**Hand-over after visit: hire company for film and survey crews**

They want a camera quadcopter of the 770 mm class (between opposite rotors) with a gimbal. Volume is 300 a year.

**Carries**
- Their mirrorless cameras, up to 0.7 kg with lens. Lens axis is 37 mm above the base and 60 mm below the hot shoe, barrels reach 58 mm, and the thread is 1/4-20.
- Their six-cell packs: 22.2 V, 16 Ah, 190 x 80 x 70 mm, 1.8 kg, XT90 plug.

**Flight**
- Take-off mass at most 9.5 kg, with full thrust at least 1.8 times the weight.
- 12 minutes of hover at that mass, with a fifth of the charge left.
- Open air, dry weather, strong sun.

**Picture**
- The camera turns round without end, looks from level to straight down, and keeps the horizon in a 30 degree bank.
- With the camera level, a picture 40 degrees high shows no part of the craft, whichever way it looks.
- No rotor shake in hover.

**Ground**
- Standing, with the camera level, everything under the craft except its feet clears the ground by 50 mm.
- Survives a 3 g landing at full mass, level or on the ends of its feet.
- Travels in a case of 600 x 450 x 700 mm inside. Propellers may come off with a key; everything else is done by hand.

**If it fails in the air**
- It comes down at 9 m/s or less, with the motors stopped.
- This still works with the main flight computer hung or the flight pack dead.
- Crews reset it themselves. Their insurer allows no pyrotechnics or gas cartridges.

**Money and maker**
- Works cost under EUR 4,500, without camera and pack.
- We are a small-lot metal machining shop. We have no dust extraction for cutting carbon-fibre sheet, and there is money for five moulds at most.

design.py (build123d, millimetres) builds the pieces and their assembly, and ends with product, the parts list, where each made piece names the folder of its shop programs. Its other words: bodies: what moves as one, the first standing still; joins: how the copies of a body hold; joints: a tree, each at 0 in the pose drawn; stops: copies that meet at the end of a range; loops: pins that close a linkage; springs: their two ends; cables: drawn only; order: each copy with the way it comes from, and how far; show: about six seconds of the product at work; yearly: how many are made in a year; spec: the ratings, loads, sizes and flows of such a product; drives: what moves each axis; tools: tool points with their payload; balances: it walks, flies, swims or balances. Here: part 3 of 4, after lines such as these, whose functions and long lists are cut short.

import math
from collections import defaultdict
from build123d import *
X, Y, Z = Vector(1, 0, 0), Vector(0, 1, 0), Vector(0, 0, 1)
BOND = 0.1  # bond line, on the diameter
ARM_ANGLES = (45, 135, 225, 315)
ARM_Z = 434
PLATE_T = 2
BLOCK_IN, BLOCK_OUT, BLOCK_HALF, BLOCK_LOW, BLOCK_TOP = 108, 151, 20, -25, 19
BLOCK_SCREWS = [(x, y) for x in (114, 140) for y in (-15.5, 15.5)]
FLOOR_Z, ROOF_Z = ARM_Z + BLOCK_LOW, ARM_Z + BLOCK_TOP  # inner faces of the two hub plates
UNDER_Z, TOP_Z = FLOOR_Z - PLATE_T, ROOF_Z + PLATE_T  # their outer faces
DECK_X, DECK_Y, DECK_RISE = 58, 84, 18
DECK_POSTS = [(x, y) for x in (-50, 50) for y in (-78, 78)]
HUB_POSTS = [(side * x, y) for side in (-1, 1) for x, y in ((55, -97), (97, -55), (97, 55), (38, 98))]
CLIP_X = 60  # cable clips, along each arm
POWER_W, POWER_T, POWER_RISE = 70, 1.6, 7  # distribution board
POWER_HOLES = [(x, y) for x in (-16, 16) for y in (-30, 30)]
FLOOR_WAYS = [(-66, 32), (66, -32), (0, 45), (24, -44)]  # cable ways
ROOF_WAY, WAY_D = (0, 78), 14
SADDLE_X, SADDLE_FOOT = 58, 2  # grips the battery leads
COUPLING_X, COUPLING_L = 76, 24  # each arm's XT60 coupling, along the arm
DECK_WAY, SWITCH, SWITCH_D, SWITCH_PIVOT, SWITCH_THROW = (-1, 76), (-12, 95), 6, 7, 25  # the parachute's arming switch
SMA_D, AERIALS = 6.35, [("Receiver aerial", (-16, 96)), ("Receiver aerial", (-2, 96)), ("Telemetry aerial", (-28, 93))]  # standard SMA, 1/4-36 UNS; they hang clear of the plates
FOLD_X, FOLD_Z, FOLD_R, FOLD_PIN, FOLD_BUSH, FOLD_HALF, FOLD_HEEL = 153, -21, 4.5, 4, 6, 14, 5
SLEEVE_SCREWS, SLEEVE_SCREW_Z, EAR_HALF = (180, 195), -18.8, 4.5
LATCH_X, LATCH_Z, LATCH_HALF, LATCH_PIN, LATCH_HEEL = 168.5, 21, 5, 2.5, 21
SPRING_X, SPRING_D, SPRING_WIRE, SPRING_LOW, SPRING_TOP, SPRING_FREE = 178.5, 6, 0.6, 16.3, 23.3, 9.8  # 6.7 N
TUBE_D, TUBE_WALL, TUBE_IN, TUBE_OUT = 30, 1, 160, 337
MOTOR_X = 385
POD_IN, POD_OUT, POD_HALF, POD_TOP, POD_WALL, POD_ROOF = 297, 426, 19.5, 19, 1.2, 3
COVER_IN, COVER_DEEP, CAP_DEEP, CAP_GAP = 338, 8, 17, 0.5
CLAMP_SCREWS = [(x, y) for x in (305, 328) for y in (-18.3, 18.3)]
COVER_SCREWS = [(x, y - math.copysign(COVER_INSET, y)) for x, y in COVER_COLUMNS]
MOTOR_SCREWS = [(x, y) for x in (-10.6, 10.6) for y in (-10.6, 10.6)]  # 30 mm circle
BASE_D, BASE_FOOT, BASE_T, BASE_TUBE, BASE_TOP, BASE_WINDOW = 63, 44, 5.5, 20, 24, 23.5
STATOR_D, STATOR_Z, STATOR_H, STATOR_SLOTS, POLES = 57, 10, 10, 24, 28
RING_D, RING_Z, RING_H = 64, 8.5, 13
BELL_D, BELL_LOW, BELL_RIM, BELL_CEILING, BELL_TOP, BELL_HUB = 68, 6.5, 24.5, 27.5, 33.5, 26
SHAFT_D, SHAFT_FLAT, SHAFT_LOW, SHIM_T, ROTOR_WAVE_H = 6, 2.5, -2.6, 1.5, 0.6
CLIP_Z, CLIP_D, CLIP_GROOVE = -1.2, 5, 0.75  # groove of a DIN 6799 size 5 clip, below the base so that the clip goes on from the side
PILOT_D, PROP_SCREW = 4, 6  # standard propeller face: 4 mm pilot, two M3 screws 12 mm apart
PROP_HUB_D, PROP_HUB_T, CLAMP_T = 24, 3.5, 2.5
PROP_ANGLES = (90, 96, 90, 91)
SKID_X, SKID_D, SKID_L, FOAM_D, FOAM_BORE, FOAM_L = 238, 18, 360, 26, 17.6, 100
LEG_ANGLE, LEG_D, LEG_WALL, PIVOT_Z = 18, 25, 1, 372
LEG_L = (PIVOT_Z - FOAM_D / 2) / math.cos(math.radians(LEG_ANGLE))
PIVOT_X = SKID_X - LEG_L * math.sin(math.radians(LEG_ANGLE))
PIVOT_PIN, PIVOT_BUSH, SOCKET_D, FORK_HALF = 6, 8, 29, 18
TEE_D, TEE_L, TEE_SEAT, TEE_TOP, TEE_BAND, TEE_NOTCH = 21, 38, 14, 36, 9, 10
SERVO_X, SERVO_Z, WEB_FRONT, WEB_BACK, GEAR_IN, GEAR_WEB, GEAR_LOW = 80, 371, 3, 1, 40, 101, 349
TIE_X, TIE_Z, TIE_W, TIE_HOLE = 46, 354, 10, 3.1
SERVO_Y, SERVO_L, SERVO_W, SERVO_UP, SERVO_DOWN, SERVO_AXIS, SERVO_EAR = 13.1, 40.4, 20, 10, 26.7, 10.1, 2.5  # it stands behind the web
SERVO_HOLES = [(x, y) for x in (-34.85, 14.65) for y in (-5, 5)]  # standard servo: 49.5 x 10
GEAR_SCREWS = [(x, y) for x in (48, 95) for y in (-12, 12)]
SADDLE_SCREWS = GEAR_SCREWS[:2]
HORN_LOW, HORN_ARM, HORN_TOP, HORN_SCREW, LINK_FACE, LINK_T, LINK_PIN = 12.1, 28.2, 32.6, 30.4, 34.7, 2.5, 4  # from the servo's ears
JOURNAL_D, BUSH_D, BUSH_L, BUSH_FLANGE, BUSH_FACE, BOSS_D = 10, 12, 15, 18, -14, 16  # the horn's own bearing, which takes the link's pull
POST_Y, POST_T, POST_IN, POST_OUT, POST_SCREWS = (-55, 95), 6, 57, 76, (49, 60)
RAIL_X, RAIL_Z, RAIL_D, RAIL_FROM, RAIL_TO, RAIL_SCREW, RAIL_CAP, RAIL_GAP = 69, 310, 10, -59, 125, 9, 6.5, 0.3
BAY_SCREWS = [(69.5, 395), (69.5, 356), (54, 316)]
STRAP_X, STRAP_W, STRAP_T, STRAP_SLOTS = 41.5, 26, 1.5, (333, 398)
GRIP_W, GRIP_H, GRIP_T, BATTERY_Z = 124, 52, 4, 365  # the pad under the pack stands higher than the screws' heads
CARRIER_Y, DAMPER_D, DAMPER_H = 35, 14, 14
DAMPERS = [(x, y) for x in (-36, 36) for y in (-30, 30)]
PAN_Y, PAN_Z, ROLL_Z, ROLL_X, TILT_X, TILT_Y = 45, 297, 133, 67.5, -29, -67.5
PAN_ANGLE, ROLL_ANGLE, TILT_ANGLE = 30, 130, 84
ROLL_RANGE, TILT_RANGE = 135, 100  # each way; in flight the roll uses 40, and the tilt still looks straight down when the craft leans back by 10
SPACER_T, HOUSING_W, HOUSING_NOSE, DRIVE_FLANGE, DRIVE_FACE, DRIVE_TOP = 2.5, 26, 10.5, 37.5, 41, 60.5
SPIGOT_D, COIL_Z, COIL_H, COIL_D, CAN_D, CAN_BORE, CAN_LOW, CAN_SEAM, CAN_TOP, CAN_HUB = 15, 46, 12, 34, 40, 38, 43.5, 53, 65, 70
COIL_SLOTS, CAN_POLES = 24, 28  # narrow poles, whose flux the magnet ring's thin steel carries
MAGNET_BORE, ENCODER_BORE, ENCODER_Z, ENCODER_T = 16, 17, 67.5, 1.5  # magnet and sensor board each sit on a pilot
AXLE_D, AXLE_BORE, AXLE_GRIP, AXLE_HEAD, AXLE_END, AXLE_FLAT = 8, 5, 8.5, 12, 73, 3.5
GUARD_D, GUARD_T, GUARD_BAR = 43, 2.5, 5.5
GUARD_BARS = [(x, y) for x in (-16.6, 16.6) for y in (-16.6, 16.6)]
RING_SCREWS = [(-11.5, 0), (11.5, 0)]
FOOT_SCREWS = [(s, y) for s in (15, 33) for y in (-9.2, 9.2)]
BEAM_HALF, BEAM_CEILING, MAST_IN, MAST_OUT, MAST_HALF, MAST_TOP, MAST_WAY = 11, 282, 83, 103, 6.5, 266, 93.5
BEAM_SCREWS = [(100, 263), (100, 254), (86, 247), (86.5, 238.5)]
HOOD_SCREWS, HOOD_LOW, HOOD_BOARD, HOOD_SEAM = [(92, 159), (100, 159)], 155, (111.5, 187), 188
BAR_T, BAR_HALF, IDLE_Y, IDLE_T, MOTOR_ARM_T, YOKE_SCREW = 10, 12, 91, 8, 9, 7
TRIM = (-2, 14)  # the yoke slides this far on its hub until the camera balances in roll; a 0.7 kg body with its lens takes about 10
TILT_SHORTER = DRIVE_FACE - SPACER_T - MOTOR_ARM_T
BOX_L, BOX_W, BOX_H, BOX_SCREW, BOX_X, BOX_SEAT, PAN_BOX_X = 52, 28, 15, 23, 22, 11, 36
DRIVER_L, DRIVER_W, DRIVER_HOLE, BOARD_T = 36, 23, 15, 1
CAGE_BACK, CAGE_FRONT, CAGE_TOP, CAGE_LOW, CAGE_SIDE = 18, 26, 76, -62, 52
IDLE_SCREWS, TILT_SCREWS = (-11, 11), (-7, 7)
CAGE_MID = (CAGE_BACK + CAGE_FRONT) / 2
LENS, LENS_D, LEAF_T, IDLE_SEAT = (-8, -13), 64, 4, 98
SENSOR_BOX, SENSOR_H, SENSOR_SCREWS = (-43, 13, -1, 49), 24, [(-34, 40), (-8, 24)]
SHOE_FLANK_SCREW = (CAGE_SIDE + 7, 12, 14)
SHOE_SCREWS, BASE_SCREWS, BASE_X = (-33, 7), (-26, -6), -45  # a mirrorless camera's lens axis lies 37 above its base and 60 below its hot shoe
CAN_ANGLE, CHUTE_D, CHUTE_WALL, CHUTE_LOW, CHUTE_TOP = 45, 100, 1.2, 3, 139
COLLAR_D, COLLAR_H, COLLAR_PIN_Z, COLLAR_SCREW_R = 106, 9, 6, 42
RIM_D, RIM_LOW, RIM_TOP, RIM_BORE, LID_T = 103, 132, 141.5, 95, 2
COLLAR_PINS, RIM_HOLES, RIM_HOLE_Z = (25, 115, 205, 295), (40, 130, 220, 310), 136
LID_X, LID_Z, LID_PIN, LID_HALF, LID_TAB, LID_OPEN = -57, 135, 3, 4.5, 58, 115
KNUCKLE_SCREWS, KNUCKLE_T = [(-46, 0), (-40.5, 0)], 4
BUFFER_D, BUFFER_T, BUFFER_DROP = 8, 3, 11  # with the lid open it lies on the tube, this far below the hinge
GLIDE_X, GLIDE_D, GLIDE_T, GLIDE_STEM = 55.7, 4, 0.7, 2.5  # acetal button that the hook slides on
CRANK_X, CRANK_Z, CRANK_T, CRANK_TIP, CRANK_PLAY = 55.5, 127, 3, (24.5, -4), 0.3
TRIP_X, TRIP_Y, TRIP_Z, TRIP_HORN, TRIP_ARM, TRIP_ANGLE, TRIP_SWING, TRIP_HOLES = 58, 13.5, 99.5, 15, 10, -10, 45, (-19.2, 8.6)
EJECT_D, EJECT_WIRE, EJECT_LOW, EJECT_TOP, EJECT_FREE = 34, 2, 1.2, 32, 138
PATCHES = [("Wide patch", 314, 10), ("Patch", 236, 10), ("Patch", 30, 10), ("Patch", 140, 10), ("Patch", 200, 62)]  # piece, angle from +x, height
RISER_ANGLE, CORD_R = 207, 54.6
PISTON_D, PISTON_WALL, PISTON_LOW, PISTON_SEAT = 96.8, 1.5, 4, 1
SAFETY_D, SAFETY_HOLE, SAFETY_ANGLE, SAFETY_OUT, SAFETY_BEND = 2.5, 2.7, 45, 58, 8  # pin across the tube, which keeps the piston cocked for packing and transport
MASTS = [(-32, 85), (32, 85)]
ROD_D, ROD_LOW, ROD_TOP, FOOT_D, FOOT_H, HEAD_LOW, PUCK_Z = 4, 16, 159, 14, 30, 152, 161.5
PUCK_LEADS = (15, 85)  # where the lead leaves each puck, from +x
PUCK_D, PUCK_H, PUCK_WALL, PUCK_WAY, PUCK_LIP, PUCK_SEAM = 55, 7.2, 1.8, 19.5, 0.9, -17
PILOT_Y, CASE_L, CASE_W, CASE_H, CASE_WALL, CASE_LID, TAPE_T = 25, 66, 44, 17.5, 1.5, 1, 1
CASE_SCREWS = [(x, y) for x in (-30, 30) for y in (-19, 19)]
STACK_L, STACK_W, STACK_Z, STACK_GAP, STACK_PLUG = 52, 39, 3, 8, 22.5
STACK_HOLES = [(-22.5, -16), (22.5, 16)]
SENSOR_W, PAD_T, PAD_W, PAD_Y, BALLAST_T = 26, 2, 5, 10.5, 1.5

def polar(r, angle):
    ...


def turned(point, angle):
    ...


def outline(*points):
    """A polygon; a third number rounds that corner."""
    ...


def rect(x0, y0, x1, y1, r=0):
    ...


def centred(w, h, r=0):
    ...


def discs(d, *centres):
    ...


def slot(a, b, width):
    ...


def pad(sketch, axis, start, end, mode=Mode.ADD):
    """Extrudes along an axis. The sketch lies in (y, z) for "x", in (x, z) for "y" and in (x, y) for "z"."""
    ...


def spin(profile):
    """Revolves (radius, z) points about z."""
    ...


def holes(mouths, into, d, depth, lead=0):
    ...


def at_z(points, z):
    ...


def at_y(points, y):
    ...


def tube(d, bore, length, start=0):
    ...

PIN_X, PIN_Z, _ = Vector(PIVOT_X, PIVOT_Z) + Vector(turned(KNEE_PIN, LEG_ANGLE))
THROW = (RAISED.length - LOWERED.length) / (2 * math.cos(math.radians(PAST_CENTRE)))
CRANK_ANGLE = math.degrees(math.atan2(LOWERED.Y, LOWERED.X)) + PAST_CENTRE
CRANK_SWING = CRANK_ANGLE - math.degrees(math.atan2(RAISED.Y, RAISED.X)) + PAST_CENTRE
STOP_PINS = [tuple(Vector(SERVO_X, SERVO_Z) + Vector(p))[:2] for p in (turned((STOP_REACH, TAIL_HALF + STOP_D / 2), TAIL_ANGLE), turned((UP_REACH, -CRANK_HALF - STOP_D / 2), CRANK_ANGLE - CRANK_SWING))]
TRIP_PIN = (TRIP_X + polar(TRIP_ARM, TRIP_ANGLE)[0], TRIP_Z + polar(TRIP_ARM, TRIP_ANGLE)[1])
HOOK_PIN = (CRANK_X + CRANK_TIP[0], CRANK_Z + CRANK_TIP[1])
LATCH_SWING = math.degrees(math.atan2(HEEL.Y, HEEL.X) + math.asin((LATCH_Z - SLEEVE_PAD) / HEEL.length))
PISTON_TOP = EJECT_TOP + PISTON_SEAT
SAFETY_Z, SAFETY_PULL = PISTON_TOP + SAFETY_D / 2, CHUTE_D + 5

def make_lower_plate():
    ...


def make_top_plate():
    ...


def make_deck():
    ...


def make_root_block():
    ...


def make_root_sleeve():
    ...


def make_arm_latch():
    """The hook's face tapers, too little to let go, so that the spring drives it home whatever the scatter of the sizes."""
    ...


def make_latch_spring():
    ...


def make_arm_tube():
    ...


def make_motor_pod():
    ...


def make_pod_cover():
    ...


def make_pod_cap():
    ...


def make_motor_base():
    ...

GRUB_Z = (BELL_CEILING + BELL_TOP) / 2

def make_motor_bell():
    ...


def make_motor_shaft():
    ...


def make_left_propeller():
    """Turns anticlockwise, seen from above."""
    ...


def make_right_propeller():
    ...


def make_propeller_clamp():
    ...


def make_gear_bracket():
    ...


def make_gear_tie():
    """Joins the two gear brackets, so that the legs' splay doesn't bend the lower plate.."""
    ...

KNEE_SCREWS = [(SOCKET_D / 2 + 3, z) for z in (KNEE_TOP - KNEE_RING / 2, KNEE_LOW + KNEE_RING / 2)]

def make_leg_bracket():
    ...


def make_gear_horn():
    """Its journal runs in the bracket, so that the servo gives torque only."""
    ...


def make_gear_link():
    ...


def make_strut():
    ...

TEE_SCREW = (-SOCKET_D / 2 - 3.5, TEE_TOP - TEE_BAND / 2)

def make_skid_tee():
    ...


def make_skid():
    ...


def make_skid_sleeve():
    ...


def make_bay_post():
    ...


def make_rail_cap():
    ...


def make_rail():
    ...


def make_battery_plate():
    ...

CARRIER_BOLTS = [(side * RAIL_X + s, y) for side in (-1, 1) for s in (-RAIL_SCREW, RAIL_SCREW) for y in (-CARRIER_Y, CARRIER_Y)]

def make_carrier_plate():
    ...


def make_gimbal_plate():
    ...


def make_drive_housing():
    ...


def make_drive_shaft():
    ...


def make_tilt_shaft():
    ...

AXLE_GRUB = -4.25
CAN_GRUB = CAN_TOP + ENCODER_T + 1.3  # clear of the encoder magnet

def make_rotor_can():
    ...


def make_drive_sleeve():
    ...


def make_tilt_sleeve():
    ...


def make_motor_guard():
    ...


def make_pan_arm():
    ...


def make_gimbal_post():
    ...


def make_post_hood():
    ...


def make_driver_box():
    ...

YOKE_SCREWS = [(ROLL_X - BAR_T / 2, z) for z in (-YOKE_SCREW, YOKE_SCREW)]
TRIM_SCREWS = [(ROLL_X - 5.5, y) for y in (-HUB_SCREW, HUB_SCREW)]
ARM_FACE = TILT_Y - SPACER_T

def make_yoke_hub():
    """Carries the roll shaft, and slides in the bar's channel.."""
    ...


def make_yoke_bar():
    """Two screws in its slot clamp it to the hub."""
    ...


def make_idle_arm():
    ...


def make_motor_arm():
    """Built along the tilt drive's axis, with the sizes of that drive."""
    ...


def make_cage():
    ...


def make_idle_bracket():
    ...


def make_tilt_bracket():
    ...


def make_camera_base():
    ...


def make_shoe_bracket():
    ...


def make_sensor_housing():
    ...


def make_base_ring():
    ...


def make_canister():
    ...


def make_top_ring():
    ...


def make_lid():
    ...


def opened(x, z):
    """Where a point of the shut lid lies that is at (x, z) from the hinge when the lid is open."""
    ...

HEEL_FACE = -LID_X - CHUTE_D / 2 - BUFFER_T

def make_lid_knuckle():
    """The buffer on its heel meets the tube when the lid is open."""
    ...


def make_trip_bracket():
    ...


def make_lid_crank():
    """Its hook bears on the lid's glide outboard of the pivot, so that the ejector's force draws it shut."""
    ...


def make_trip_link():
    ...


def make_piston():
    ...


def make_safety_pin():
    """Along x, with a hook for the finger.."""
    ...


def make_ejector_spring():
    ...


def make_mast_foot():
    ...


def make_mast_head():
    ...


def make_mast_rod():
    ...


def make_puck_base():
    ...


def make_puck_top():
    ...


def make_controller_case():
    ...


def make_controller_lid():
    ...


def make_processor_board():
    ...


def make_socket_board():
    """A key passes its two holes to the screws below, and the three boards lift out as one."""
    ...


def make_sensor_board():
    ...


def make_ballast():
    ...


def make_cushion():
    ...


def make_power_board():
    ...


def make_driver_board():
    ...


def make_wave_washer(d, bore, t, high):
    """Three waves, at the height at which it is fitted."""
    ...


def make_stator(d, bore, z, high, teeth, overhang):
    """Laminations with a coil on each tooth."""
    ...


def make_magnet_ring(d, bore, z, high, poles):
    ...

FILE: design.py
def make_arming_lever():
    with BuildPart() as lever:
        spin([(0, 0), (1, 0), (1.2, 8, 1), (0, 8)])
        Sphere(2.15)
    return lever.part


def make_whip(d, length):
    """On an SMA bulkhead, pointing down."""
    with BuildPart() as aerial:
        spin([(0, 5), (SMA_D / 2, 5), (SMA_D / 2, 0), (4.5, 0), (4.5, -9), (d / 2, -13), (d / 2, -length, 0.4 * d), (0, -length)])
    return aerial.part


SMA_X, VIDEO_W = -3, 60


def make_video_transmitter():
    """Its socket points down."""
    with BuildPart() as unit:
        pad(centred(46, 14, 2), "z", 0, VIDEO_W)
        pad(discs(SMA_D, (SMA_X, 0)), "z", -5.5, 0)
    return unit.part


def make_aerial():
    with BuildPart() as aerial:
        spin([(0, -6.5), (SMA_D / 2, -6.5), (SMA_D / 2, 0), (4.2, 0), (4.2, -23, 2), (0, -23)])
        with Locations(Plane((0, 0, -22), z_dir=(-0.66, -0.4, -0.64))):
            Cone(3.6, 3, 52, align=(Align.CENTER, Align.CENTER, Align.MIN))
            with Locations((0, 0, 52)):
                Sphere(3.2)
    return aerial.part


BAY_BACK = POST_Y[0] - POST_T / 2
BAY_FRONT = BAY_BACK - PLATE_T


def strap(low, bulge):
    (z0, z1), t, back, front = STRAP_SLOTS, STRAP_T, BAY_BACK, BAY_FRONT
    outer = outline((back + t, z1 + t / 2, 2), (front - 5, z1 + t / 2, 4), (front - bulge, 350, 60), (front - bulge, low, 5), (front - bulge + 11, low, 5), (front - 2, z0 - t / 2, 2), (back + t, z0 - t / 2, 2))
    inner = outline((back, z1 - t / 2), (front - 5 + t, z1 - t / 2, 2), (front - bulge + t, 350, 58), (front - bulge + t, low + t, 3.5), (front - bulge + 11 - t, low + t, 3.5), (front - 2 - t, z0 + t / 2, 2),
                    (back, z0 + t / 2))
    pad(outer - inner, "x", -STRAP_W / 2, STRAP_W / 2)
    pad(rect(-18, low + 4, 18, low + 19, 3) - rect(-15, low + 7, 15, low + 16, 1), "y", front - bulge - 2.5, front - bulge + 0.5)


def make_long_strap():
    with BuildPart() as part:
        strap(292, 15)
        pad(rect(-STRAP_W / 2, 286, STRAP_W / 2, 312, 12), "y", BAY_FRONT - 16, BAY_FRONT - 14.5)
    return part.part


def make_short_strap():
    with BuildPart() as part:
        strap(314, 14)
        pad(outline((18, 376, 3), (42, 365, 3), (11, 294, 12), (-13, 305, 12)), "y", BAY_FRONT - 18, BAY_FRONT - 13.5)
    return part.part


def make_patch(span):
    """With a hump where it bridges the cord."""
    with BuildPart() as patch:
        band = discs(CHUTE_D + 6) & outline((0, 0), polar(70, -span / 2), polar(70, span / 2))
        pad(band + discs(14, (CORD_R - 4, 0)) - discs(CHUTE_D + BOND) - slot((CORD_R - 4, 0), (CORD_R, 0), 3.6), "z", 0, 20)
    return patch.part


def make_canopy():
    with BuildPart() as pack:
        spin([(0, PISTON_TOP), (RIM_BORE / 2 - 1, PISTON_TOP, 6), (RIM_BORE / 2 - 1, RIM_TOP, 6), (0, RIM_TOP)])
        holes([(*polar(CHUTE_D / 2, SAFETY_ANGLE), SAFETY_Z)], Vector(polar(-1, SAFETY_ANGLE)), SAFETY_D + 1, CHUTE_D)  # it lies over the safety pin
    return pack.part


# ---------------------------------------------------------------- places and order of assembly

PLACES, BODIES, JOINS = defaultdict(list), defaultdict(list, frame=[]), []


def on(point, way=Z):
    return Location(Plane(point, z_dir=way))


def point(frame, *xyz):
    return [round(v, 4) for v in (frame * Pos(*xyz)).position]


def direction(frame, way):
    return [round(v, 6) for v in (frame * Pos(way)).position - frame.position]


class Group:
    """A sub-assembly: what is put on it is placed in its frame, and listed in the order of assembly."""

    def __init__(self, name, frame=Location(), body="frame"):
        self.name, self.frame, self.body, self.steps = name, frame, body, []

    def place(self, piece, where=Location(), body=None):
        PLACES[piece].append(self.frame * where)
        copy = f"{piece}-{len(PLACES[piece])}"
        BODIES[body or self.body].append(copy)
        return copy

    def step(self, copies, way=Z, travel=40):
        self.steps.append({"put": copies, "from": direction(self.frame, way), "travel": travel})

    def put(self, piece, where=Location(), way=Z, travel=40, body=None, **joins):
        copy = self.place(piece, where, body)
        self.step([copy], way, travel)
        JOINS.extend([copy, other, how] for how, others in joins.items() for other in ([others] if isinstance(others, str) else others))
        return copy

    def screws(self, piece, heads, way, body=None, travel=20):
        copies = [self.place(piece, on(head, way), body) for head in heads]
        self.step(copies, way, travel)
        return copies

    def bearing(self, size, where, way, seat, turns_with, travel=15):
        rings = [self.place(f"Bearing {size} outer", where), self.place(f"Bearing {size} inner", where, turns_with)]
        self.step(rings, way, travel)
        if seat:
            JOINS.append([rings[0], seat, "press"])
        return rings[1]

    def within(self, where, body=None):
        """The same sub-assembly, seen from another frame."""
        view = Group(self.name, self.frame * where, body or self.body)
        view.steps = self.steps
        return view

    def fit(self, group, way=Z, travel=60):
        self.steps.append({"group": group.name, "steps": group.steps})
        self.step(["@" + group.name], way, travel)


JOINTS, DRIVES, STOPS, LOOPS, SPRINGS = [], [], [], [], []


def hinge(name, on_body, moves, frame, at, axis, **more):
    JOINTS.append({"name": name, "type": "hinge", "on": on_body, "moves": moves, "at": point(frame, *at), "axis": direction(frame, axis), **more})


def build_motor(n, frame):
    turning = f"rotor {n}"
    motor = Group(f"motor {n}", frame, f"arm {n}")
    base = motor.put("Motor base")
    stator = motor.put("Rotor stator", glue=base)
    # The upper bearing goes on the bare shaft, and into the base by its outer ring; the lower one is pushed on by both rings.
    # The bell is pressed on last, with the anvil under the shaft's end, so that no pressing force passes the balls.
    core = Group(f"shaft {n}", frame, f"arm {n}")
    shaft = core.put("Motor shaft", Rot(0, 0, PROP_ANGLES[n - 1] - 90), body=turning)
    core.put("Rotor wave washer", Pos(0, 0, BASE_TOP), -Z, 30, turning)  # takes up the scatter of the stack, and holds the clip to its seat
    upper = core.bearing("686", Pos(0, 0, BASE_TOP - 5), -Z, base, turning, 30)
    motor.fit(core)
    lower = motor.bearing("686", Pos(0, 0, 1), -Z, base, turning)
    JOINS.extend([shaft, ring, "press"] for ring in (upper, lower))  # only a push fit in the inner rings
    motor.put("Shim", Pos(0, 0, 1 - SHIM_T), -Z, 10, turning)
    motor.put("Shaft clip", Pos(0, 0, CLIP_Z), -X, 12, turning, snap=shaft)
    rotor = Group(f"bell {n}", frame * Rot(0, 0, PROP_ANGLES[n - 1]), turning)
    magnets = rotor.put("Rotor magnet ring", way=-Z, glue=rotor.put("Motor bell", press=shaft))
    motor.fit(rotor)
    motor.within(Rot(0, 0, PROP_ANGLES[n - 1]), turning).screws("Grub screw M3x6", [(0, SHAFT_FLAT + 6, GRUB_Z)], Y)
    hinge(turning, f"arm {n}", turning, frame, (0, 0, BELL_TOP), Z if n % 2 else -Z)
    DRIVES.append({"joint": turning, "by": [stator, magnets], "rated": 0.7, "peak": 1.2, "speed": 36000})
    return motor


def build_arm(n, frame):
    pod = Group(f"pod {n}", frame, f"arm {n}")
    pod.put("Motor grommet", Pos(MOTOR_X - BASE_WINDOW, 0, POD_TOP), -Z, glue=pod.put("Motor pod"))
    pod.fit(build_motor(n, frame * Pos(MOTOR_X, 0, POD_TOP)))
    pod.screws("Screw M3x8", [(MOTOR_X + x, y, POD_TOP - POD_ROOF) for x, y in MOTOR_SCREWS], -Z, travel=30)
    tray = Group(f"pod cover {n}", frame, f"arm {n}")
    tray.put("Speed controller", Pos(MOTOR_X, 0, POD_WALL - COVER_DEEP), glue=tray.put("Pod cover"))
    pod.fit(tray, -Z)
    pod.screws("Screw M2.5x10", at_z(COVER_SCREWS, 2.5 - COVER_DEEP), -Z)

    arm = Group(f"arm {n}", frame, f"arm {n}")
    sleeve = arm.put("Root sleeve")
    for side in (-Y, Y):
        arm.put("Fold bush", on(Vector(FOLD_X, 0, FOLD_Z) + side * (FOLD_HALF - 0.2), -side), side, 15, press=sleeve)
    spring = arm.put("Latch spring", Pos(SPRING_X, 0, SPRING_LOW))
    latch = arm.put("Arm latch", body=f"latch {n}")
    arm.put("Pin 2.5x18", on((LATCH_X, 9, LATCH_Z), -Y), Y, press=sleeve)
    arm_tube = arm.put("Arm tube", Pos(TUBE_IN, 0, 0) * Rot(0, 90, 0), X, 60, clamp=sleeve)
    arm.screws("Screw M2.5x10", [(x, EAR_HALF, SLEEVE_SCREW_Z) for x in SLEEVE_SCREWS], Y)
    arm.fit(pod)
    arm.put("Pod cap", way=-Z, clamp=arm_tube)
    JOINS.append([f"Motor pod-{n}", arm_tube, "clamp"])
    arm.screws("Screw M2.5x16", at_z(CLAMP_SCREWS, -11), -Z)

    hinge(f"latch {n}", f"arm {n}", f"latch {n}", frame, (LATCH_X, 0, LATCH_Z), Y, range=[0, LATCH_SWING])
    first = {f"latch {n}": LATCH_SWING, "pan": -PAN_ANGLE}  # the gimbal is turned square to the frame for folding
    hinge(f"fold {n}", "frame", f"arm {n}", frame, (FOLD_X, 0, FOLD_Z), Y, range=[0, 90], after=first, holds_by=[latch, f"Root block-{n}"])
    STOPS.extend([{"joint": f"fold {n}", "at": at, "between": [sleeve, f"Root block-{n}"]} for at in (0, 90)] + [{"joint": f"latch {n}", "at": LATCH_SWING, "between": [latch, sleeve]}])
    SPRINGS.append({"copy": spring, "from": [f"arm {n}", point(frame, SPRING_X, 0, SPRING_LOW)], "to": [f"latch {n}", point(frame, SPRING_X, 0, SPRING_TOP)]})
    return arm


def build_gear(side, frame):
    leg_body, crank, rod = f"{side} leg", f"{side} crank", f"{side} link"
    leg = Group(leg_body, frame * Pos(PIVOT_X, 0, PIVOT_Z) * Rot(0, -LEG_ANGLE, 0), leg_body)
    bracket = leg.put("Leg bracket")
    for way in (-Y, Y):
        leg.put("Pivot bush", on(way * (SOCKET_D / 2 + 0.1), -way), way, 15, press=bracket)  # its end stands proud, and takes the side thrust
    strut = leg.put("Strut", Pos(0, 0, TEE_SEAT - LEG_L), -Z, 60, clamp=bracket)
    leg.screws("Screw M2.5x10", at_y(KNEE_SCREWS, -EAR_HALF), -Y)
    foot = leg.within(Pos(0, 0, -LEG_L))
    tee = foot.put("Skid tee", way=-Z, clamp=strut)
    foot.screws("Screw M2.5x10", at_y([TEE_SCREW], -EAR_HALF), -Y)
    skid = foot.put("Skid", on(Y * (-SKID_L / 2), Y), Y, SKID_L, glue=tee)
    for way in (-Y, Y):
        foot.put("Skid sleeve", on(way * (SKID_L / 2), -way), way, FOAM_L + 10, press=skid)

    gear = Group(f"{side} gear", frame)
    holder = gear.put("Gear bracket")
    stops = [gear.put("Pin 4x16", on(pin, -Y), -Y, press=holder) for pin in at_y(STOP_PINS, -WEB_FRONT)]
    gear.put("Horn bush", on((SERVO_X, BUSH_FACE, SERVO_Z), -Y), -Y, 20, press=holder)
    servo = gear.within(Pos(SERVO_X, SERVO_Y, SERVO_Z) * Rot(90, 0, 0))
    horn = servo.put("Gear horn", body=crank)
    unit = [servo.place("Gear servo"), servo.place("Gear servo spline", body=crank)]
    servo.step(unit, -Z, 50)
    for x, y in SERVO_HOLES:  # the spline centres the servo, and these let it follow the journal
        servo.put("Servo grommet", Pos(x, y, SERVO_EAR), -Z, 10)
    servo.screws("Screw M3x20", [(0, 0, HORN_SCREW)], Z, crank, 30)
    servo.screws("Button screw M3x8", at_z(SERVO_HOLES, -1), -Z)
    gear.fit(leg, Vector(turned((0, -1), LEG_ANGLE)[0], 0, turned((0, -1), LEG_ANGLE)[1]))
    gear.put("Pin 6x36", on((PIVOT_X, -FORK_HALF, PIVOT_Z), Y), -Y, 50, press=holder)
    pin, knee = polar(THROW, CRANK_ANGLE), (PIN_X - SERVO_X, PIN_Z - SERVO_Z)
    servo.put("Gear link", Pos(*pin, LINK_FACE + 0.1) * Rot(0, 0, math.degrees(math.atan2(knee[1] - pin[1], knee[0] - pin[0]))), body=rod)
    servo.screws("Link screw", at_z([pin], LINK_FACE), Z, crank)
    servo.screws("Link screw", at_z([knee], LINK_FACE), Z, leg_body)

    hinge(crank, "frame", crank, frame, (SERVO_X, BUSH_FACE / 2, SERVO_Z), Y, range=[0, CRANK_SWING])
    hinge(rod, crank, rod, servo.frame, (*pin, LINK_FACE + LINK_T / 2), Z)
    hinge(leg_body, "frame", leg_body, frame, (PIVOT_X, 0, PIVOT_Z), -Y)
    LOOPS.append({"between": [rod, leg_body], "at": point(servo.frame, *knee, LINK_FACE + LINK_T / 2), "axis": direction(frame, Y)})
    STOPS.extend({"joint": crank, "at": at, "between": [horn, stop]} for at, stop in zip((0, CRANK_SWING), stops))
    DRIVES.append({"joint": crank, "by": unit, "rated": 1.1, "peak": 3.2, "speed": 120})
    return gear


def build_controller(name, frame):
    pilot = Group(name, frame)
    case = pilot.put("Controller case")
    board = pilot.put("Processor board", Pos(0, 0, STACK_Z))
    pilot.screws("Screw M2x4", at_z(STACK_HOLES, STACK_Z + BOARD_T), Z)
    z, below = STACK_Z + BOARD_T, board
    plugs = [pilot.put("Stacking connector", Pos(x, 0, z), solder=board) for x in (-STACK_PLUG, STACK_PLUG)]
    for piece, thickness, places in (("Cushion", PAD_T, (-PAD_Y, PAD_Y)), ("Ballast", BALLAST_T, (0,)), ("Sensor board", BOARD_T, (0,)), ("Ballast", BALLAST_T, (0,)), ("Cushion", PAD_T, (-PAD_Y, PAD_Y))):
        below = [pilot.put(piece, Pos(0, y, z), glue=below) for y in places]
        z += thickness
    pilot.put("Socket board", Pos(0, 0, z), glue=below, solder=plugs)
    pilot.put("Controller lid", Pos(0, 0, CASE_H))
    pilot.screws("Screw M2x6", at_z(CASE_SCREWS, CASE_H + CASE_LID), Z)
    return pilot, case


def build_canister(frame):
    can = Group("canister", frame)
    ring = can.put("Base ring")
    shell = can.put("Canister", glue=ring)
    for a in COLLAR_PINS:
        can.screws("Button screw M2.5x4", [(*polar(COLLAR_D / 2, a), COLLAR_PIN_Z)], Vector(polar(1, a)))
    spring = can.put("Ejector spring", Pos(0, 0, EJECT_LOW), travel=150)
    piston = can.put("Piston", travel=150, body="piston")
    rim = can.put("Top ring", glue=shell)
    out = Vector(polar(1, SAFETY_ANGLE))
    can.put("Safety pin", Pos(0, 0, SAFETY_Z) * Rot(0, 0, SAFETY_ANGLE), out, SAFETY_PULL, "safety pin")
    canopy = can.put("Canopy", travel=130, body="piston", rests=piston)
    flap = Group("lid", frame, "lid")
    lid, knuckle = flap.put("Lid", Pos(0, 0, RIM_TOP)), flap.put("Lid knuckle")
    flap.put("Lid glide", Pos(GLIDE_X, 0, RIM_TOP + LID_T), press=lid)
    facing = X * polar(1, -LID_OPEN)[0] + Z * polar(1, -LID_OPEN)[1]
    buffer = flap.put("Lid buffer", on(at_y([opened(HEEL_FACE, -BUFFER_DROP)], 0)[0], facing), facing, glue=knuckle)
    flap.screws("Screw M2x6", at_z(KNUCKLE_SCREWS, RIM_TOP + LID_T + KNUCKLE_T), Z)
    can.fit(flap)
    can.put("Pin 3x18", on((LID_X, -9, LID_Z), Y), -Y, press=rim)
    bracket = can.put("Trip bracket", way=X, glue=shell)
    servo = can.within(Location(Plane((TRIP_X, TRIP_Y, TRIP_Z), x_dir=-Z, z_dir=-Y)))
    unit = [servo.place("Trip servo"), servo.place("Trip servo horn", Rot(0, 0, 90 + TRIP_ANGLE), "trip horn")]
    can.step(unit, X)
    servo.screws("Screw M2x5", [(s, 0, 2.5) for s in TRIP_HOLES], Z)
    crank = can.put("Lid crank", Pos(CRANK_X, CRANK_T / 2, CRANK_Z) * Rot(90, 0, 0), X, body="lid crank")
    can.put("Pin 2.5x8", on((CRANK_X, -4, CRANK_Z), Y), -Y, press=bracket)
    face = -CRANK_T / 2
    lean = math.degrees(math.atan2(HOOK_PIN[1] - TRIP_PIN[1], HOOK_PIN[0] - TRIP_PIN[0]))
    can.put("Trip link", Pos(TRIP_PIN[0], face - 0.1, TRIP_PIN[1]) * Rot(90, 0, 0) * Rot(0, 0, lean), -Y, body="trip link")
    can.screws("Trip screw", at_y([TRIP_PIN], face), -Y, "trip horn")
    can.screws("Trip screw", at_y([HOOK_PIN], face), -Y, "lid crank")

    hinge("trip servo", "frame", "trip horn", frame, (TRIP_X, 4, TRIP_Z), Y, range=[0, TRIP_SWING])
    hinge("trip link", "trip horn", "trip link", frame, (TRIP_PIN[0], face - 0.6, TRIP_PIN[1]), Y)
    hinge("lid crank", "frame", "lid crank", frame, (CRANK_X, 0, CRANK_Z), Y)
    hinge("lid", "frame", "lid", frame, (LID_X, 0, LID_Z), -Y, range=[0, LID_OPEN], after={"trip servo": TRIP_SWING}, holds_by=[crank, lid])
    stroke = [CHUTE_LOW - PISTON_LOW, CHUTE_TOP - PISTON_TOP]
    JOINTS.append({"name": "ejector", "type": "slide", "on": "frame", "moves": "piston", "at": point(frame, 0, 0, EJECT_TOP), "axis": [0, 0, 1], "range": stroke,
                   "after": {"safety pin": SAFETY_PULL, "trip servo": TRIP_SWING, "lid": LID_OPEN}, "holds_by": [canopy, lid]})
    JOINTS.append({"name": "safety pin", "type": "slide", "on": "frame", "moves": "safety pin", "at": point(frame, 0, 0, SAFETY_Z), "axis": direction(frame, out), "range": [0, SAFETY_PULL], "loose": True})
    LOOPS.append({"between": ["trip link", "lid crank"], "at": point(frame, HOOK_PIN[0], face - 0.6, HOOK_PIN[1]), "axis": direction(frame, Y)})
    STOPS.extend([{"joint": "lid", "at": 0, "between": [lid, rim]}, {"joint": "lid", "at": LID_OPEN, "between": [buffer, shell]},
                  {"joint": "ejector", "at": stroke[0], "between": [piston, ring]}, {"joint": "ejector", "at": stroke[1], "between": [piston, rim]}])
    SPRINGS.append({"copy": spring, "from": ["frame", point(frame, 0, 0, EJECT_LOW)], "to": ["piston", point(frame, 0, 0, EJECT_TOP)]})
    DRIVES.append({"joint": "trip servo", "by": unit, "rated": 0.12, "peak": 0.36, "speed": 600})
    for piece, angle, z in PATCHES:
        can.put(piece, Pos(0, 0, z) * Rot(0, 0, angle - CAN_ANGLE), Vector(polar(1, angle - CAN_ANGLE)), glue=shell)
    return can


def build_mast(n, frame):
    mast = Group(f"mast {n}", frame)
    rod = mast.put("Mast rod", Pos(0, 0, ROD_LOW), glue=mast.put("Mast foot"))
    mast.put("Mast sleeve", Pos(0, 0, 54), travel=120, press=rod)  # stretched on, and drawn as fitted
    head = mast.put("Mast head", glue=rod)
    seam = Pos(0, 0, PUCK_Z + PUCK_H)
    base = mast.put("Puck base", seam * Rot(0, 0, PUCK_LEADS[n - 1]) * Rot(180, 0, 0), glue=head)
    mast.put("Satellite receiver", Pos(0, 0, PUCK_Z + PUCK_WALL), glue=base)
    mast.put("Puck top", seam * Rot(0, 0, 90), weld=base)  # ultrasonic
    return mast


def drive_bearings(group, housing, start, turns_with, sleeve="Drive sleeve"):
    """Bearings and stator of a gimbal drive; the group's frame is the drive's. The 688 slides in its seat, where the wave washer preloads the pair with 20 N."""
    rear = group.bearing("MR128", Pos(0, 0, DRIVE_TOP - 3.5), Z, housing, turns_with)
    group.put(sleeve, Pos(0, 0, start + 5), -Z, 60, turns_with)
    group.put("Drive wave washer", Pos(0, 0, start + 5), -Z, 15)
    inner = [group.bearing("688", Pos(0, 0, start), -Z, None, turns_with), rear]
    return inner, group.put("Gimbal stator", glue=housing)


def drive_rotor(name, fixed, turning, stator, screw, screw_z, travel, **limits):
    """Rotor, encoder and guard of a gimbal drive."""
    turning.put("Drive spacer", Pos(0, 0, DRIVE_TOP))
    rotor = Group(f"{name} rotor", turning.frame, turning.body)
    magnets = rotor.put("Gimbal magnet ring", way=-Z, glue=(can := rotor.put("Rotor can")))
    turning.fit(rotor)
    turning.put("Drive nut", Pos(0, 0, CAN_HUB))
    turning.screws("Grub screw M2.5x3", [(-AXLE_FLAT - 3, 0, CAN_GRUB)], -X)
    turning.put("Encoder magnet", Pos(0, 0, CAN_TOP), glue=can)
    guard = Group(f"{name} guard", fixed.frame, fixed.body)
    guard.put("Encoder board", Pos(0, 0, ENCODER_Z), -Z, glue=guard.put("Motor guard"))
    fixed.fit(guard)
    for x, y in GUARD_BARS:
        fixed.steps.append({"put": [fixed.place(screw, on((x, y, screw_z), -Z))], "path": [direction(fixed.frame, -Z * travel), direction(fixed.frame, Vector(x, y) * 3)]})
    hinge(name, fixed.body, turning.body, fixed.frame, (0, 0, COIL_Z), Z, **limits)
    DRIVES.append({"joint": name, "by": [stator, magnets], "rated": 0.2, "peak": 0.45, "speed": 360})


def driver_box(name, frame, body):
    box = Group(name, frame, body)
    box.put("Driver box")
    box.put("Driver board", Pos(0, 0, BOX_SEAT) * Rot(180, 0, 0), -Z)
    box.screws("Screw M2x4", [(s, 0, BOX_SEAT - BOARD_T) for s in (-DRIVER_HOLE, DRIVER_HOLE)], -Z)
    return box


HEAD = Pos(0, PAN_Y, 0)
PAN = HEAD * Rot(0, 0, PAN_ANGLE)
YOKE = PAN * Pos(0, 0, ROLL_Z) * Rot(ROLL_ANGLE, 0, 0)
CAGE = YOKE * Pos(TILT_X, 0, 0) * Rot(0, TILT_ANGLE - 90, 0)
ROLL_DRIVE = Pos(ROLL_X, 0, 0) * Rot(0, 90, 0)
TILT_DRIVE = Pos(0, TILT_Y, 0) * Rot(90, 0, 0)
MOTOR_ARM = YOKE * Pos(TILT_X, 0, 0) * TILT_DRIVE * Pos(0, 0, -TILT_SHORTER)
CARRIER_Z = RAIL_Z + RAIL_CAP
GIMBAL_Z = PAN_Z + DRIVE_FLANGE - PLATE_T
PAN_BOX = HEAD * Pos(PAN_BOX_X, 0, GIMBAL_Z + PLATE_T) * Rot(0, 0, 90)
TILT_BOX = MOTOR_ARM * Pos(BOX_X - TILT_X, 0, DRIVE_FACE)


def spindle(group, piece, inner):
    """A drive's shaft, set in the link that it turns; the group's frame is the drive's."""
    shaft = group.put(piece, way=-Z, travel=90, press=inner)  # a push fit
    group.screws("Grub screw M3x6", [(-AXLE_FLAT - 6, 0, AXLE_GRUB)], -X)
    group.put("Drive spacer", travel=80)
    return shaft

def build_gimbal():
    head = Group("gimbal", HEAD)
    pan = head.within(Pos(0, 0, PAN_Z))
    pan_inner, pan_stator = drive_bearings(pan, pan.put("Drive housing"), SPACER_T, "pan")
    head.put("Gimbal plate", Pos(0, 0, GIMBAL_Z), -Z)
    head.fit(driver_box("pan driver", PAN_BOX, "frame"))
    head.screws("Screw M2.5x8", [(PAN_BOX_X, s, GIMBAL_Z) for s in (-BOX_SCREW, BOX_SCREW)], -Z)
    for x, y in DAMPERS:
        head.put("Damper", Pos(x, y, GIMBAL_Z - DAMPER_H), -Z, 15)
    head.screws("Screw M3x6", at_z(DAMPERS, GIMBAL_Z + PLATE_T), Z)
    head.put("Carrier plate", Pos(0, 0, CARRIER_Z), -Z)
    head.screws("Screw M3x6", at_z(DAMPERS, CARRIER_Z), -Z)
    arm = Group("pan arm", PAN, "pan")
    beam = arm.put("Pan arm")
    shaft = spindle(arm.within(Pos(0, 0, PAN_Z)), "Drive shaft", pan_inner)
    arm.put("Pan grommet", Pos(0, 0, BEAM_CEILING + 4.5), -Z, glue=beam)
    head.fit(arm, -Z, 90)
    turning = pan.within(Rot(0, 0, PAN_ANGLE), "pan")
    drive_rotor("pan", pan, turning, pan_stator, "Screw M2.5x10", DRIVE_FLANGE - PLATE_T, 110)
    top = CAN_HUB + GUARD_T
    slip = [pan.place("Slip ring", Pos(0, 0, top)), turning.place("Slip ring rotor", Pos(0, 0, top - 4))]
    pan.step(slip)
    JOINS.append([slip[1], shaft, "glue"])  # a bead of silicone, which peels off
    pan.screws("Screw M2x4", at_z(RING_SCREWS, top + 2), Z)

    post = Group("post", PAN, "pan")
    roll = post.within(Pos(0, 0, ROLL_Z) * ROLL_DRIVE)
    roll_inner, roll_stator = drive_bearings(roll, roll.put("Drive housing"), SPACER_T, "yoke hub")
    post.put("Gimbal post")
    post.screws("Screw M2.5x8", [(ROLL_X + s, y, ROLL_Z + HOUSING_W / 2 + 3) for s, y in FOOT_SCREWS], Z)
    core = Group("yoke hub", YOKE, "yoke hub")
    hub = core.put("Yoke hub")
    spindle(core.within(ROLL_DRIVE), "Drive shaft", roll_inner)
    bar = Group("yoke bar", YOKE, "yoke")
    channel = bar.put("Yoke bar")
    bar.fit(core, -X, 90)
    clamp = bar.screws("Screw M2.5x6", at_z(TRIM_SCREWS, BAR_HALF), Z, "yoke hub")
    post.fit(bar, -X, 90)
    yoke = Group("post", YOKE, "yoke")
    yoke.steps = post.steps
    drive_rotor("roll", roll, yoke.within(ROLL_DRIVE, "yoke hub"), roll_stator, "Screw M2.5x8", DRIVE_FLANGE, 14, range=[-ROLL_ANGLE - ROLL_RANGE, ROLL_RANGE - ROLL_ANGLE])
    JOINTS.append({"name": "roll trim", "type": "slide", "on": "yoke hub", "moves": "yoke", "at": point(YOKE, ROLL_X - BAR_T / 2, 0, 0), "axis": direction(YOKE, Y), "range": list(TRIM),
                   "holds_by": [clamp[0], channel]})
    STOPS.extend({"joint": "roll trim", "at": at, "between": [channel, hub]} for at in TRIM)
    hood = Group("post hood", PAN, "pan")
    hood.put("Post hood")
    hood.put("Driver board", Location(Plane((HOOD_BOARD[0], 0, HOOD_BOARD[1]), x_dir=Z, z_dir=-X)), -X)
    hood.screws("Screw M2x4", [(HOOD_BOARD[0] - BOARD_T, 0, HOOD_BOARD[1] + s) for s in (-DRIVER_HOLE, DRIVER_HOLE)], -X)
    post.fit(hood, X)
    post.screws("Button screw M3x10", at_y(HOOD_SCREWS, -BEAM_HALF), -Y)

    tilt = Group("tilt drive", MOTOR_ARM, "yoke")
    tilt_inner, tilt_stator = drive_bearings(tilt, tilt.put("Motor arm"), DRIVE_FACE - MOTOR_ARM_T, "cage", "Tilt sleeve")
    tilt.put("Tilt grommet", Pos(BOX_X - TILT_X + 10, 0, DRIVE_FACE - MOTOR_ARM_T + 2), -Z, glue="Motor arm-1")
    tilt.fit(driver_box("tilt driver", TILT_BOX, "yoke"))
    tilt.screws("Screw M2.5x10", [(BOX_X - TILT_X + s, 0, DRIVE_FACE - MOTOR_ARM_T + 4) for s in (-BOX_SCREW, BOX_SCREW)], -Z)
    bracket = Group("tilt bracket", CAGE, "cage")
    bracket.put("Tilt bracket")
    spindle(bracket.within(TILT_DRIVE), "Tilt shaft", tilt_inner)
    tilt.fit(bracket, -Z, 60)
    turning = Group("tilt drive", CAGE * TILT_DRIVE * Pos(0, 0, -TILT_SHORTER), "cage")
    turning.steps = tilt.steps
    drive_rotor("tilt", tilt, turning, tilt_stator, "Screw M2.5x10", DRIVE_FACE - MOTOR_ARM_T + 4, 40, range=[TILT_ANGLE - TILT_RANGE, TILT_ANGLE + TILT_RANGE])
    cage = Group("cage", CAGE, "cage")
    cage.put("Cage")
    sensor = Group("cage sensor", CAGE, "cage")
    x0, y0, x1, y1 = SENSOR_BOX
    housing = sensor.put("Sensor housing")
    sensor.put("Inertial sensor", Pos((x0 + x1) / 2, (y0 + y1) / 2 + 1, CAGE_FRONT + SENSOR_H - 2) * Rot(180, 0, 0), -Z, glue=housing)
    sensor.put("Video converter", Pos(x1 - 16.5, y1 - 1.2, CAGE_FRONT + 10) * Rot(90, 0, 0), -Z, glue=housing)
    for x, y in SENSOR_SCREWS:
        cage.put("Sensor spacer", Pos(x, y, CAGE_FRONT))
    cage.fit(sensor)
    cage.screws("Screw M2.5x30", at_z(SENSOR_SCREWS, CAGE_FRONT + SENSOR_H), Z, travel=40)
    cage.put("Shoe bracket", way=X)
    cage.screws("Screw M3x8", [(CAGE_SIDE + 3, s, CAGE_MID) for s in SHOE_SCREWS], X)
    cage.screws("Screw M2x4", [SHOE_FLANK_SCREW], Y)
    cage.put("Camera base", way=-X)
    cage.screws("Screw M2.5x8", [(BASE_X - 4, s, CAGE_MID) for s in BASE_SCREWS], -X)
    cage.put("Idle bracket", way=Y)
    cage.screws("Button screw M3x10", [(s, CAGE_TOP + LEAF_T, CAGE_MID) for s in IDLE_SCREWS], Y)
    at_cage = turning.within((TILT_DRIVE * Pos(0, 0, -TILT_SHORTER)).inverse())
    at_cage.fit(cage, Y)
    at_cage.screws("Button screw M3x10", [(s, CAGE_LOW - LEAF_T, CAGE_MID) for s in TILT_SCREWS], -Y, travel=12)
    at_cage.put("Shutter plug", on((-58, -43, 0), Vector(-0.15, -1, 0)), -X)
    at_cage.put("Video plug", Pos(VIDEO_PLUG) * Rot(0, 90, 0), -Z, 20)
    yoke.fit(tilt, -Y)
    yoke.screws("Screw M3x12", at_y(YOKE_SCREWS, ARM_FACE - MOTOR_ARM_T + 3), -Y)
    idle = Group("idle arm", YOKE, "yoke")
    inner = idle.bearing("686", on((TILT_X, IDLE_SEAT + 4, 0), Y), Y, idle.put("Idle arm"), "cage")
    yoke.fit(idle, Y)
    yoke.screws("Button screw M3x14", at_y(YOKE_SCREWS, IDLE_Y + IDLE_T), Y)
    JOINS.append([yoke.screws("Idle screw", [(TILT_X, IDLE_SEAT, 0)], Y, "cage", 30)[0], inner, "press"])  # a push fit
    return head, post


def build():
    craft = Group("craft")
    plate = craft.put("Lower plate", Pos(0, 0, UNDER_Z))
    arm_frames = [Rot(0, 0, a) * Pos(0, 0, ARM_Z) for a in ARM_ANGLES]
    for frame in arm_frames:
        root = craft.within(frame)
        root.put("Root block")
        root.screws("Screw M3x8", at_z(BLOCK_SCREWS, BLOCK_LOW - PLATE_T), -Z)
        root.put("Cable clip", Pos(CLIP_X, 0, BLOCK_LOW), glue=plate)
    for x, y in FLOOR_WAYS:
        craft.put("Plate grommet", Pos(x, y, FLOOR_Z), -Z, glue=plate)
    craft.put("Lead saddle", Pos(0, 0, FLOOR_Z))
    for x, y in POWER_HOLES:
        craft.put("Short standoff", Pos(x, y, FLOOR_Z))
    for x, y in DECK_POSTS:
        craft.put("Deck standoff", Pos(x, y, FLOOR_Z))
    for x, y in HUB_POSTS:
        craft.put("Hub standoff", Pos(x, y, FLOOR_Z))
    craft.screws("Button screw M3x5", at_z(POWER_HOLES, UNDER_Z), -Z)
    craft.screws("Screw M3x8", at_z(DECK_POSTS + HUB_POSTS, UNDER_Z), -Z)
    for side, frame in (("right", Location()), ("left", Rot(0, 0, 180))):
        half = craft.within(frame)
        craft.fit(build_gear(side, frame), -Z)
        half.screws("Screw M3x6", at_z([p for p in GEAR_SCREWS if side == "left" or p not in SADDLE_SCREWS], FLOOR_Z), Z)
        for y in POST_Y:
            y = y if side == "right" else -y
            half.put("Bay post", Pos(0, y, 0), -Z)
            half.screws("Screw M3x8", [(x, y, FLOOR_Z) for x in POST_SCREWS], Z)
    craft.screws("Screw M3x8", at_z(SADDLE_SCREWS, FLOOR_Z + SADDLE_FOOT), Z)
    craft.put("Gear tie", Pos(0, PLATE_T / 2, TIE_Z) * Rot(90, 0, 0), -Z)
    for half in (craft, craft.within(Rot(0, 0, 180))):
        half.screws("Button screw M3x10", [(TIE_X, PLATE_T / 2, TIE_Z)], Y)
        half.screws("Lock nut", [(TIE_X, -WEB_FRONT, TIE_Z)], -Y)
    craft.put("Power board", Pos(0, 0, FLOOR_Z + POWER_RISE))
    craft.screws("Button screw M3x5", at_z(POWER_HOLES, FLOOR_Z + POWER_RISE + POWER_T), Z)
    for frame in arm_frames:
        craft.within(frame).put("Arm coupling", Pos(COUPLING_X, 0, BLOCK_LOW + POWER_RISE + POWER_T + 1.7) * Rot(0, 90, 0))
    for piece, x, y in (("Power module", -22, -70), ("Power module", 22, -70), ("Radio receiver", -20, 74), ("Gear controller", 24, 74)):
        craft.put(piece, Pos(x, y, FLOOR_Z), glue=plate)
    for piece, (x, y) in AERIALS:
        craft.put(piece, Pos(x, y, UNDER_Z), -Z)
        craft.put("Aerial nut", Pos(x, y, FLOOR_Z))
    lamp = craft.put("Status lamp", Pos(-9, -101, FLOOR_Z), glue=plate)
    craft.put("Status lens", on((-9, -99, FLOOR_Z + 10), -Y), -Y, glue=lamp)
    craft.put("Service socket", on((-27, -90, FLOOR_Z + 5.5), -Y), glue=plate)
    craft.put("Lead plug", Pos(40, -97, FLOOR_Z), glue=plate)
    deck_z = FLOOR_Z + DECK_RISE
    deck = craft.put("Deck", Pos(0, 0, deck_z))
    craft.screws("Screw M3x8", at_z(DECK_POSTS, deck_z + PLATE_T), Z)
    for name, frame in (("master controller", MASTER), ("secondary controller", SECONDARY)):
        tape = craft.put("Mounting tape", frame * Pos(0, 0, -TAPE_T), glue=deck)
        pilot, case = build_controller(name, frame)
        craft.fit(pilot)
        JOINS.append([case, tape, "glue"])
    craft.put("Backup cell", Pos(-26, 63, deck_z + PLATE_T), glue=deck)
    craft.put("Telemetry radio", Pos(0, -66, deck_z + PLATE_T), glue=deck)

    roof = Group("roof", Pos(0, 0, TOP_Z))
    roof.put("Plate grommet", Pos(*ROOF_WAY, 0), -Z, glue=roof.put("Top plate", Pos(0, 0, -PLATE_T)))
    panel = roof.within(Pos(*SWITCH, -PLATE_T))
    toggle = [panel.place("Arming switch"), panel.place("Arming lever", Pos(0, 0, SWITCH_PIVOT) * Rot(0, -SWITCH_THROW / 2, 0), "arming lever")]
    panel.step(toggle, -Z)
    panel.put("Switch nut", Pos(0, 0, PLATE_T))
    hinge("arming switch", "frame", "arming lever", panel.frame, (0, 0, SWITCH_PIVOT), Y, range=[0, SWITCH_THROW], holds_by=toggle)
    roof.fit(build_canister(Pos(0, 0, TOP_Z) * Rot(0, 0, CAN_ANGLE)))
    roof.screws("Button screw M3x5", at_z([polar(COLLAR_SCREW_R, a + CAN_ANGLE) for a in ARM_ANGLES], -PLATE_T), -Z)
    for n, (x, y) in enumerate(MASTS, 1):
        roof.fit(build_mast(n, Pos(x, y, TOP_Z)))
    roof.screws("Screw M4x8", at_z(MASTS, -PLATE_T), -Z)
    craft.fit(roof)
    craft.screws("Screw M3x8", at_z(HUB_POSTS, TOP_Z), Z)
    for frame in arm_frames:
        craft.within(frame).screws("Screw M3x8", at_z(BLOCK_SCREWS, BLOCK_TOP + PLATE_T), Z)
    for n, frame in enumerate(arm_frames, 1):
        root, arm = craft.within(frame), build_arm(n, frame)
        craft.steps.append({"group": arm.name, "steps": arm.steps})
        craft.steps.append({"put": ["@" + arm.name], "path": [direction(frame, Z * 4), direction(frame, X * 40)]})
        root.put("Pin 4x40", on((FOLD_X, BLOCK_HALF, FOLD_Z), -Y), Y, 50, press=f"Root block-{n}")

    head, post = build_gimbal()
    for side in (-1, 1):
        for y in (-CARRIER_Y, CARRIER_Y):
            head.put("Rail cap", Pos(side * RAIL_X, y, RAIL_Z) * Rot(180, 0, 0), -Z, 10)
    rails = [head.put("Rail", on((side * RAIL_X, RAIL_FROM - PAN_Y, RAIL_Z), Y), -Z, 10) for side in (-1, 1)]
    for k, (side, rail) in enumerate(zip((-1, 1), rails)):
        for j, y in enumerate((-CARRIER_Y, CARRIER_Y)):
            head.put("Rail cap", Pos(side * RAIL_X, y, RAIL_Z), -Z, 10, clamp=rail)
            JOINS.append([f"Rail cap-{2 * k + j + 1}", rail, "clamp"])
    head.screws("Screw M3x20", at_z(CARRIER_BOLTS, RAIL_Z - RAIL_CAP), -Z, travel=22)
    head.screws("Lock nut", at_z(CARRIER_BOLTS, CARRIER_Z + PLATE_T), Z, travel=10)
    craft.steps.append({"group": head.name, "steps": head.steps})
    craft.steps.append({"put": ["@gimbal"], "from": [0, 0, -1], "travel": 100})
    for side, rail, posts in zip((-1, 1), rails, ((3, 4), (1, 2))):
        for y, k in zip(POST_Y, posts):
            craft.put("Rail cap", Pos(side * RAIL_X, y, RAIL_Z), -Z, 10, clamp=rail)
            JOINS.append([f"Bay post-{k}", rail, "clamp"])
            craft.screws("Screw M3x12", [(side * RAIL_X + s, y, RAIL_Z - RAIL_CAP) for s in (-RAIL_SCREW, RAIL_SCREW)], -Z)
    craft.put("Gimbal coupling", on(GIMBAL_COUPLING, Y) * Rot(0, 0, 90), X)
    craft.fit(post, -Z)
    craft.within(PAN, "pan").screws("Button screw M3x10", at_y(BEAM_SCREWS, -BEAM_HALF), -Y)

    bay = Group("battery plate")
    board = bay.put("Battery plate", Pos(0, BAY_BACK, 0) * Rot(90, 0, 0))
    bay.put("Battery pad", Pos(0, BAY_FRONT, BATTERY_Z) * Rot(90, 0, 0), -Y, glue=board)
    bay.put("Video transmitter", Pos(0, BAY_BACK + 7, 326), Y, glue=board)
    bay.put("Aerial", Pos(SMA_X, BAY_BACK + 7, 326), -Z)
    for piece, x in (("Short strap", -STRAP_X), ("Long strap", STRAP_X)):
        bay.steps.append({"put": [bay.place(piece, Pos(x, 0, 0))], "in_place": "threaded"})
    craft.fit(bay, -Y)
    craft.screws("Button screw M3x8", [(side * x, BAY_FRONT, z) for side in (-1, 1) for x, z in BAY_SCREWS], -Y)
    for piece, where in (("Lead coupling", COUPLING), ("Battery plug", PLUG)):
        craft.put(piece, where, -Y)
    craft.put("Spare plug", SPARE_PLUG, Y)
    for n, frame in enumerate(arm_frames, 1):
        hub = craft.within(frame * Pos(MOTOR_X, 0, POD_TOP + BELL_TOP) * Rot(0, 0, PROP_ANGLES[n - 1]), f"rotor {n}")
        hub.put("Left propeller" if n % 2 else "Right propeller", Pos(0, 0, PROP_HUB_T / 2))
        hub.put("Propeller clamp", Pos(0, 0, PROP_HUB_T))
        hub.screws("Screw M3x12", [(x, 0, PROP_HUB_T + CLAMP_T) for x in (-PROP_SCREW, PROP_SCREW)], Z)
    return craft.steps


COUPLING = Location(Plane((113, -70, 347), x_dir=(0.66, 0.3, -0.69), z_dir=(-0.69, -0.12, -0.712)))
PLUG = Location(Plane((40, -88, 267), x_dir=(0.7, 0.3, -0.65), z_dir=(-0.55, -0.35, -0.754)))
SPARE_PLUG = on((73, 104, 289), Vector(0.6, 0, -0.8))
GIMBAL_COUPLING, VIDEO_PLUG = (0, 66, 397), (-21, 44, 12)
CASE_Z = FLOOR_Z + DECK_RISE + PLATE_T + TAPE_T
MASTER, SECONDARY = Pos(0, -PILOT_Y, CASE_Z), Pos(0, PILOT_Y, CASE_Z) * Rot(0, 0, 180)  # back to back, so that the sockets in their sides face outward
ORDER = build()


# ---------------------------------------------------------------- assembly

def copies(piece, shape):
    return [place * shape for place in PLACES[piece]]


if __name__ == "__main__":
    assembly = Compound(children=[
        *copies("Lower plate", make_lower_plate()),  # Lower plate
        *copies("Top plate", make_top_plate()),  # Top plate
        *copies("Deck", make_deck()),  # Deck
        *copies("Arm tube", make_arm_tube()),  # Arm tube
        *copies("Strut", make_strut()),  # Strut
        *copies("Skid", make_skid()),  # Skid
        *copies("Rail", make_rail()),  # Rail
        *copies("Battery plate", make_battery_plate()),  # Battery plate
        *copies("Carrier plate", make_carrier_plate()),  # Carrier plate
        *copies("Gimbal plate", make_gimbal_plate()),  # Gimbal plate
        *copies("Gear tie", make_gear_tie()),  # Gear tie
        *copies("Canister", make_canister()),  # Canister
        *copies("Piston", make_piston()),  # Piston
        *copies("Root block", make_root_block()),  # Root block
        *copies("Gear link", make_gear_link()),  # Gear link
        *copies("Motor pod", make_motor_pod()),  # Motor pod
        *copies("Pod cover", make_pod_cover()),  # Pod cover
        *copies("Pod cap", make_pod_cap()),  # Pod cap
        *copies("Motor bell", make_motor_bell()),  # Motor bell
        *copies("Gear bracket", make_gear_bracket()),  # Gear bracket
        *copies("Leg bracket", make_leg_bracket()),  # Leg bracket
        *copies("Skid tee", make_skid_tee()),  # Skid tee
        *copies("Bay post", make_bay_post()),  # Bay post
        *copies("Rail cap", make_rail_cap()),  # Rail cap
        *copies("Drive housing", make_drive_housing()),  # Drive housing
        *copies("Motor guard", make_motor_guard()),  # Motor guard
        *copies("Pan arm", make_pan_arm()),  # Pan arm
        *copies("Gimbal post", make_gimbal_post()),  # Gimbal post
        *copies("Post hood", make_post_hood()),  # Post hood
        *copies("Driver box", make_driver_box()),  # Driver box
        *copies("Yoke bar", make_yoke_bar()),  # Yoke bar
        *copies("Yoke hub", make_yoke_hub()),  # Yoke hub
        *copies("Idle arm", make_idle_arm()),  # Idle arm
        *copies("Motor arm", make_motor_arm()),  # Motor arm
        *copies("Cage", make_cage()),  # Cage
        *copies("Idle bracket", make_idle_bracket()),  # Idle bracket
        *copies("Tilt bracket", make_tilt_bracket()),  # Tilt bracket
        *copies("Camera base", make_camera_base()),  # Camera base
        *copies("Shoe bracket", make_shoe_bracket()),  # Shoe bracket
        *copies("Sensor housing", make_sensor_housing()),  # Sensor housing
        *copies("Mast foot", make_mast_foot()),  # Mast foot
        *copies("Mast head", make_mast_head()),  # Mast head
        *copies("Controller case", make_controller_case()),  # Controller case
        *copies("Controller lid", make_controller_lid()),  # Controller lid
        *copies("Root sleeve", make_root_sleeve()),  # Root sleeve
        *copies("Arm latch", make_arm_latch()),  # Arm latch
        *copies("Propeller clamp", make_propeller_clamp()),  # Propeller clamp
        *copies("Motor base", make_motor_base()),  # Motor base
        *copies("Rotor can", make_rotor_can()),  # Rotor can
        *copies("Lid", make_lid()),  # Lid
        *copies("Base ring", make_base_ring()),  # Base ring
        *copies("Top ring", make_top_ring()),  # Top ring
        *copies("Trip bracket", make_trip_bracket()),  # Trip bracket
        *copies("Lid crank", make_lid_crank()),  # Lid crank
        *copies("Lid knuckle", make_lid_knuckle()),  # Lid knuckle
        *copies("Gear horn", make_gear_horn()),  # Gear horn
        *copies("Motor shaft", make_motor_shaft()),  # Motor shaft
        *copies("Drive shaft", make_drive_shaft()),  # Drive shaft
        *copies("Tilt shaft", make_tilt_shaft()),  # Tilt shaft
        *copies("Drive sleeve", make_drive_sleeve()),  # Drive sleeve
        *copies("Tilt sleeve", make_tilt_sleeve()),  # Tilt sleeve
        *copies("Safety pin", make_safety_pin()),  # Safety pin
        *copies("Mast rod", make_mast_rod()),  # Mast rod
        *copies("Latch spring", make_latch_spring()),  # Latch spring
        *copies("Trip link", make_trip_link()),  # Trip link
        *copies("Ejector spring", make_ejector_spring()),  # Ejector spring
        *copies("Left propeller", make_left_propeller()),  # Left propeller
        *copies("Right propeller", make_right_propeller()),  # Right propeller
        *copies("Skid sleeve", make_skid_sleeve()),  # Skid sleeve
        *copies("Cushion", make_cushion()),  # Cushion
        *copies("Puck base", make_puck_base()),  # Puck base
        *copies("Puck top", make_puck_top()),  # Puck top
        *copies("Ballast", make_ballast()),  # Ballast
        *copies("Processor board", make_processor_board()),  # Processor board
        *copies("Socket board", make_socket_board()),  # Socket board
        *copies("Sensor board", make_sensor_board()),  # Sensor board
        *copies("Power board", make_power_board()),  # Power board
        *copies("Driver board", make_driver_board()),  # Driver board
        *copies("Rotor stator", make_stator(STATOR_D, BASE_TUBE + 0.02, STATOR_Z, STATOR_H, STATOR_SLOTS, 3)),  # Rotor stator
        *copies("Rotor magnet ring", make_magnet_ring(RING_D, STATOR_D + 0.8, RING_Z, RING_H, POLES)),  # Rotor magnet ring
        *copies("Gimbal stator", make_stator(COIL_D, SPIGOT_D + 0.02, COIL_Z, COIL_H, COIL_SLOTS, 2.2)),  # Gimbal stator
        *copies("Gimbal magnet ring", make_magnet_ring(CAN_BORE, COIL_D + 0.6, COIL_Z - 1, COIL_H + 2, CAN_POLES)),  # Gimbal magnet ring
        *copies("Bearing 686 outer", tube(13, 8.3, 5)),  # Bearing 686 outer
        *copies("Bearing 686 inner", tube(8.2, 6, 5)),  # Bearing 686 inner
        *copies("Bearing 688 outer", tube(16, 10.7, 5)),  # Bearing 688 outer
        *copies("Bearing 688 inner", tube(10.6, 8, 5)),  # Bearing 688 inner
        *copies("Bearing MR128 outer", tube(12, 10.1, 3.5)),  # Bearing MR128 outer
        *copies("Bearing MR128 inner", tube(10, 8, 3.5)),  # Bearing MR128 inner
        *copies("Shim", tube(8, 6.05, SHIM_T)),  # Shim
        *copies("Rotor wave washer", make_wave_washer(8.1, 6.1, 0.12, ROTOR_WAVE_H)),  # Rotor wave washer
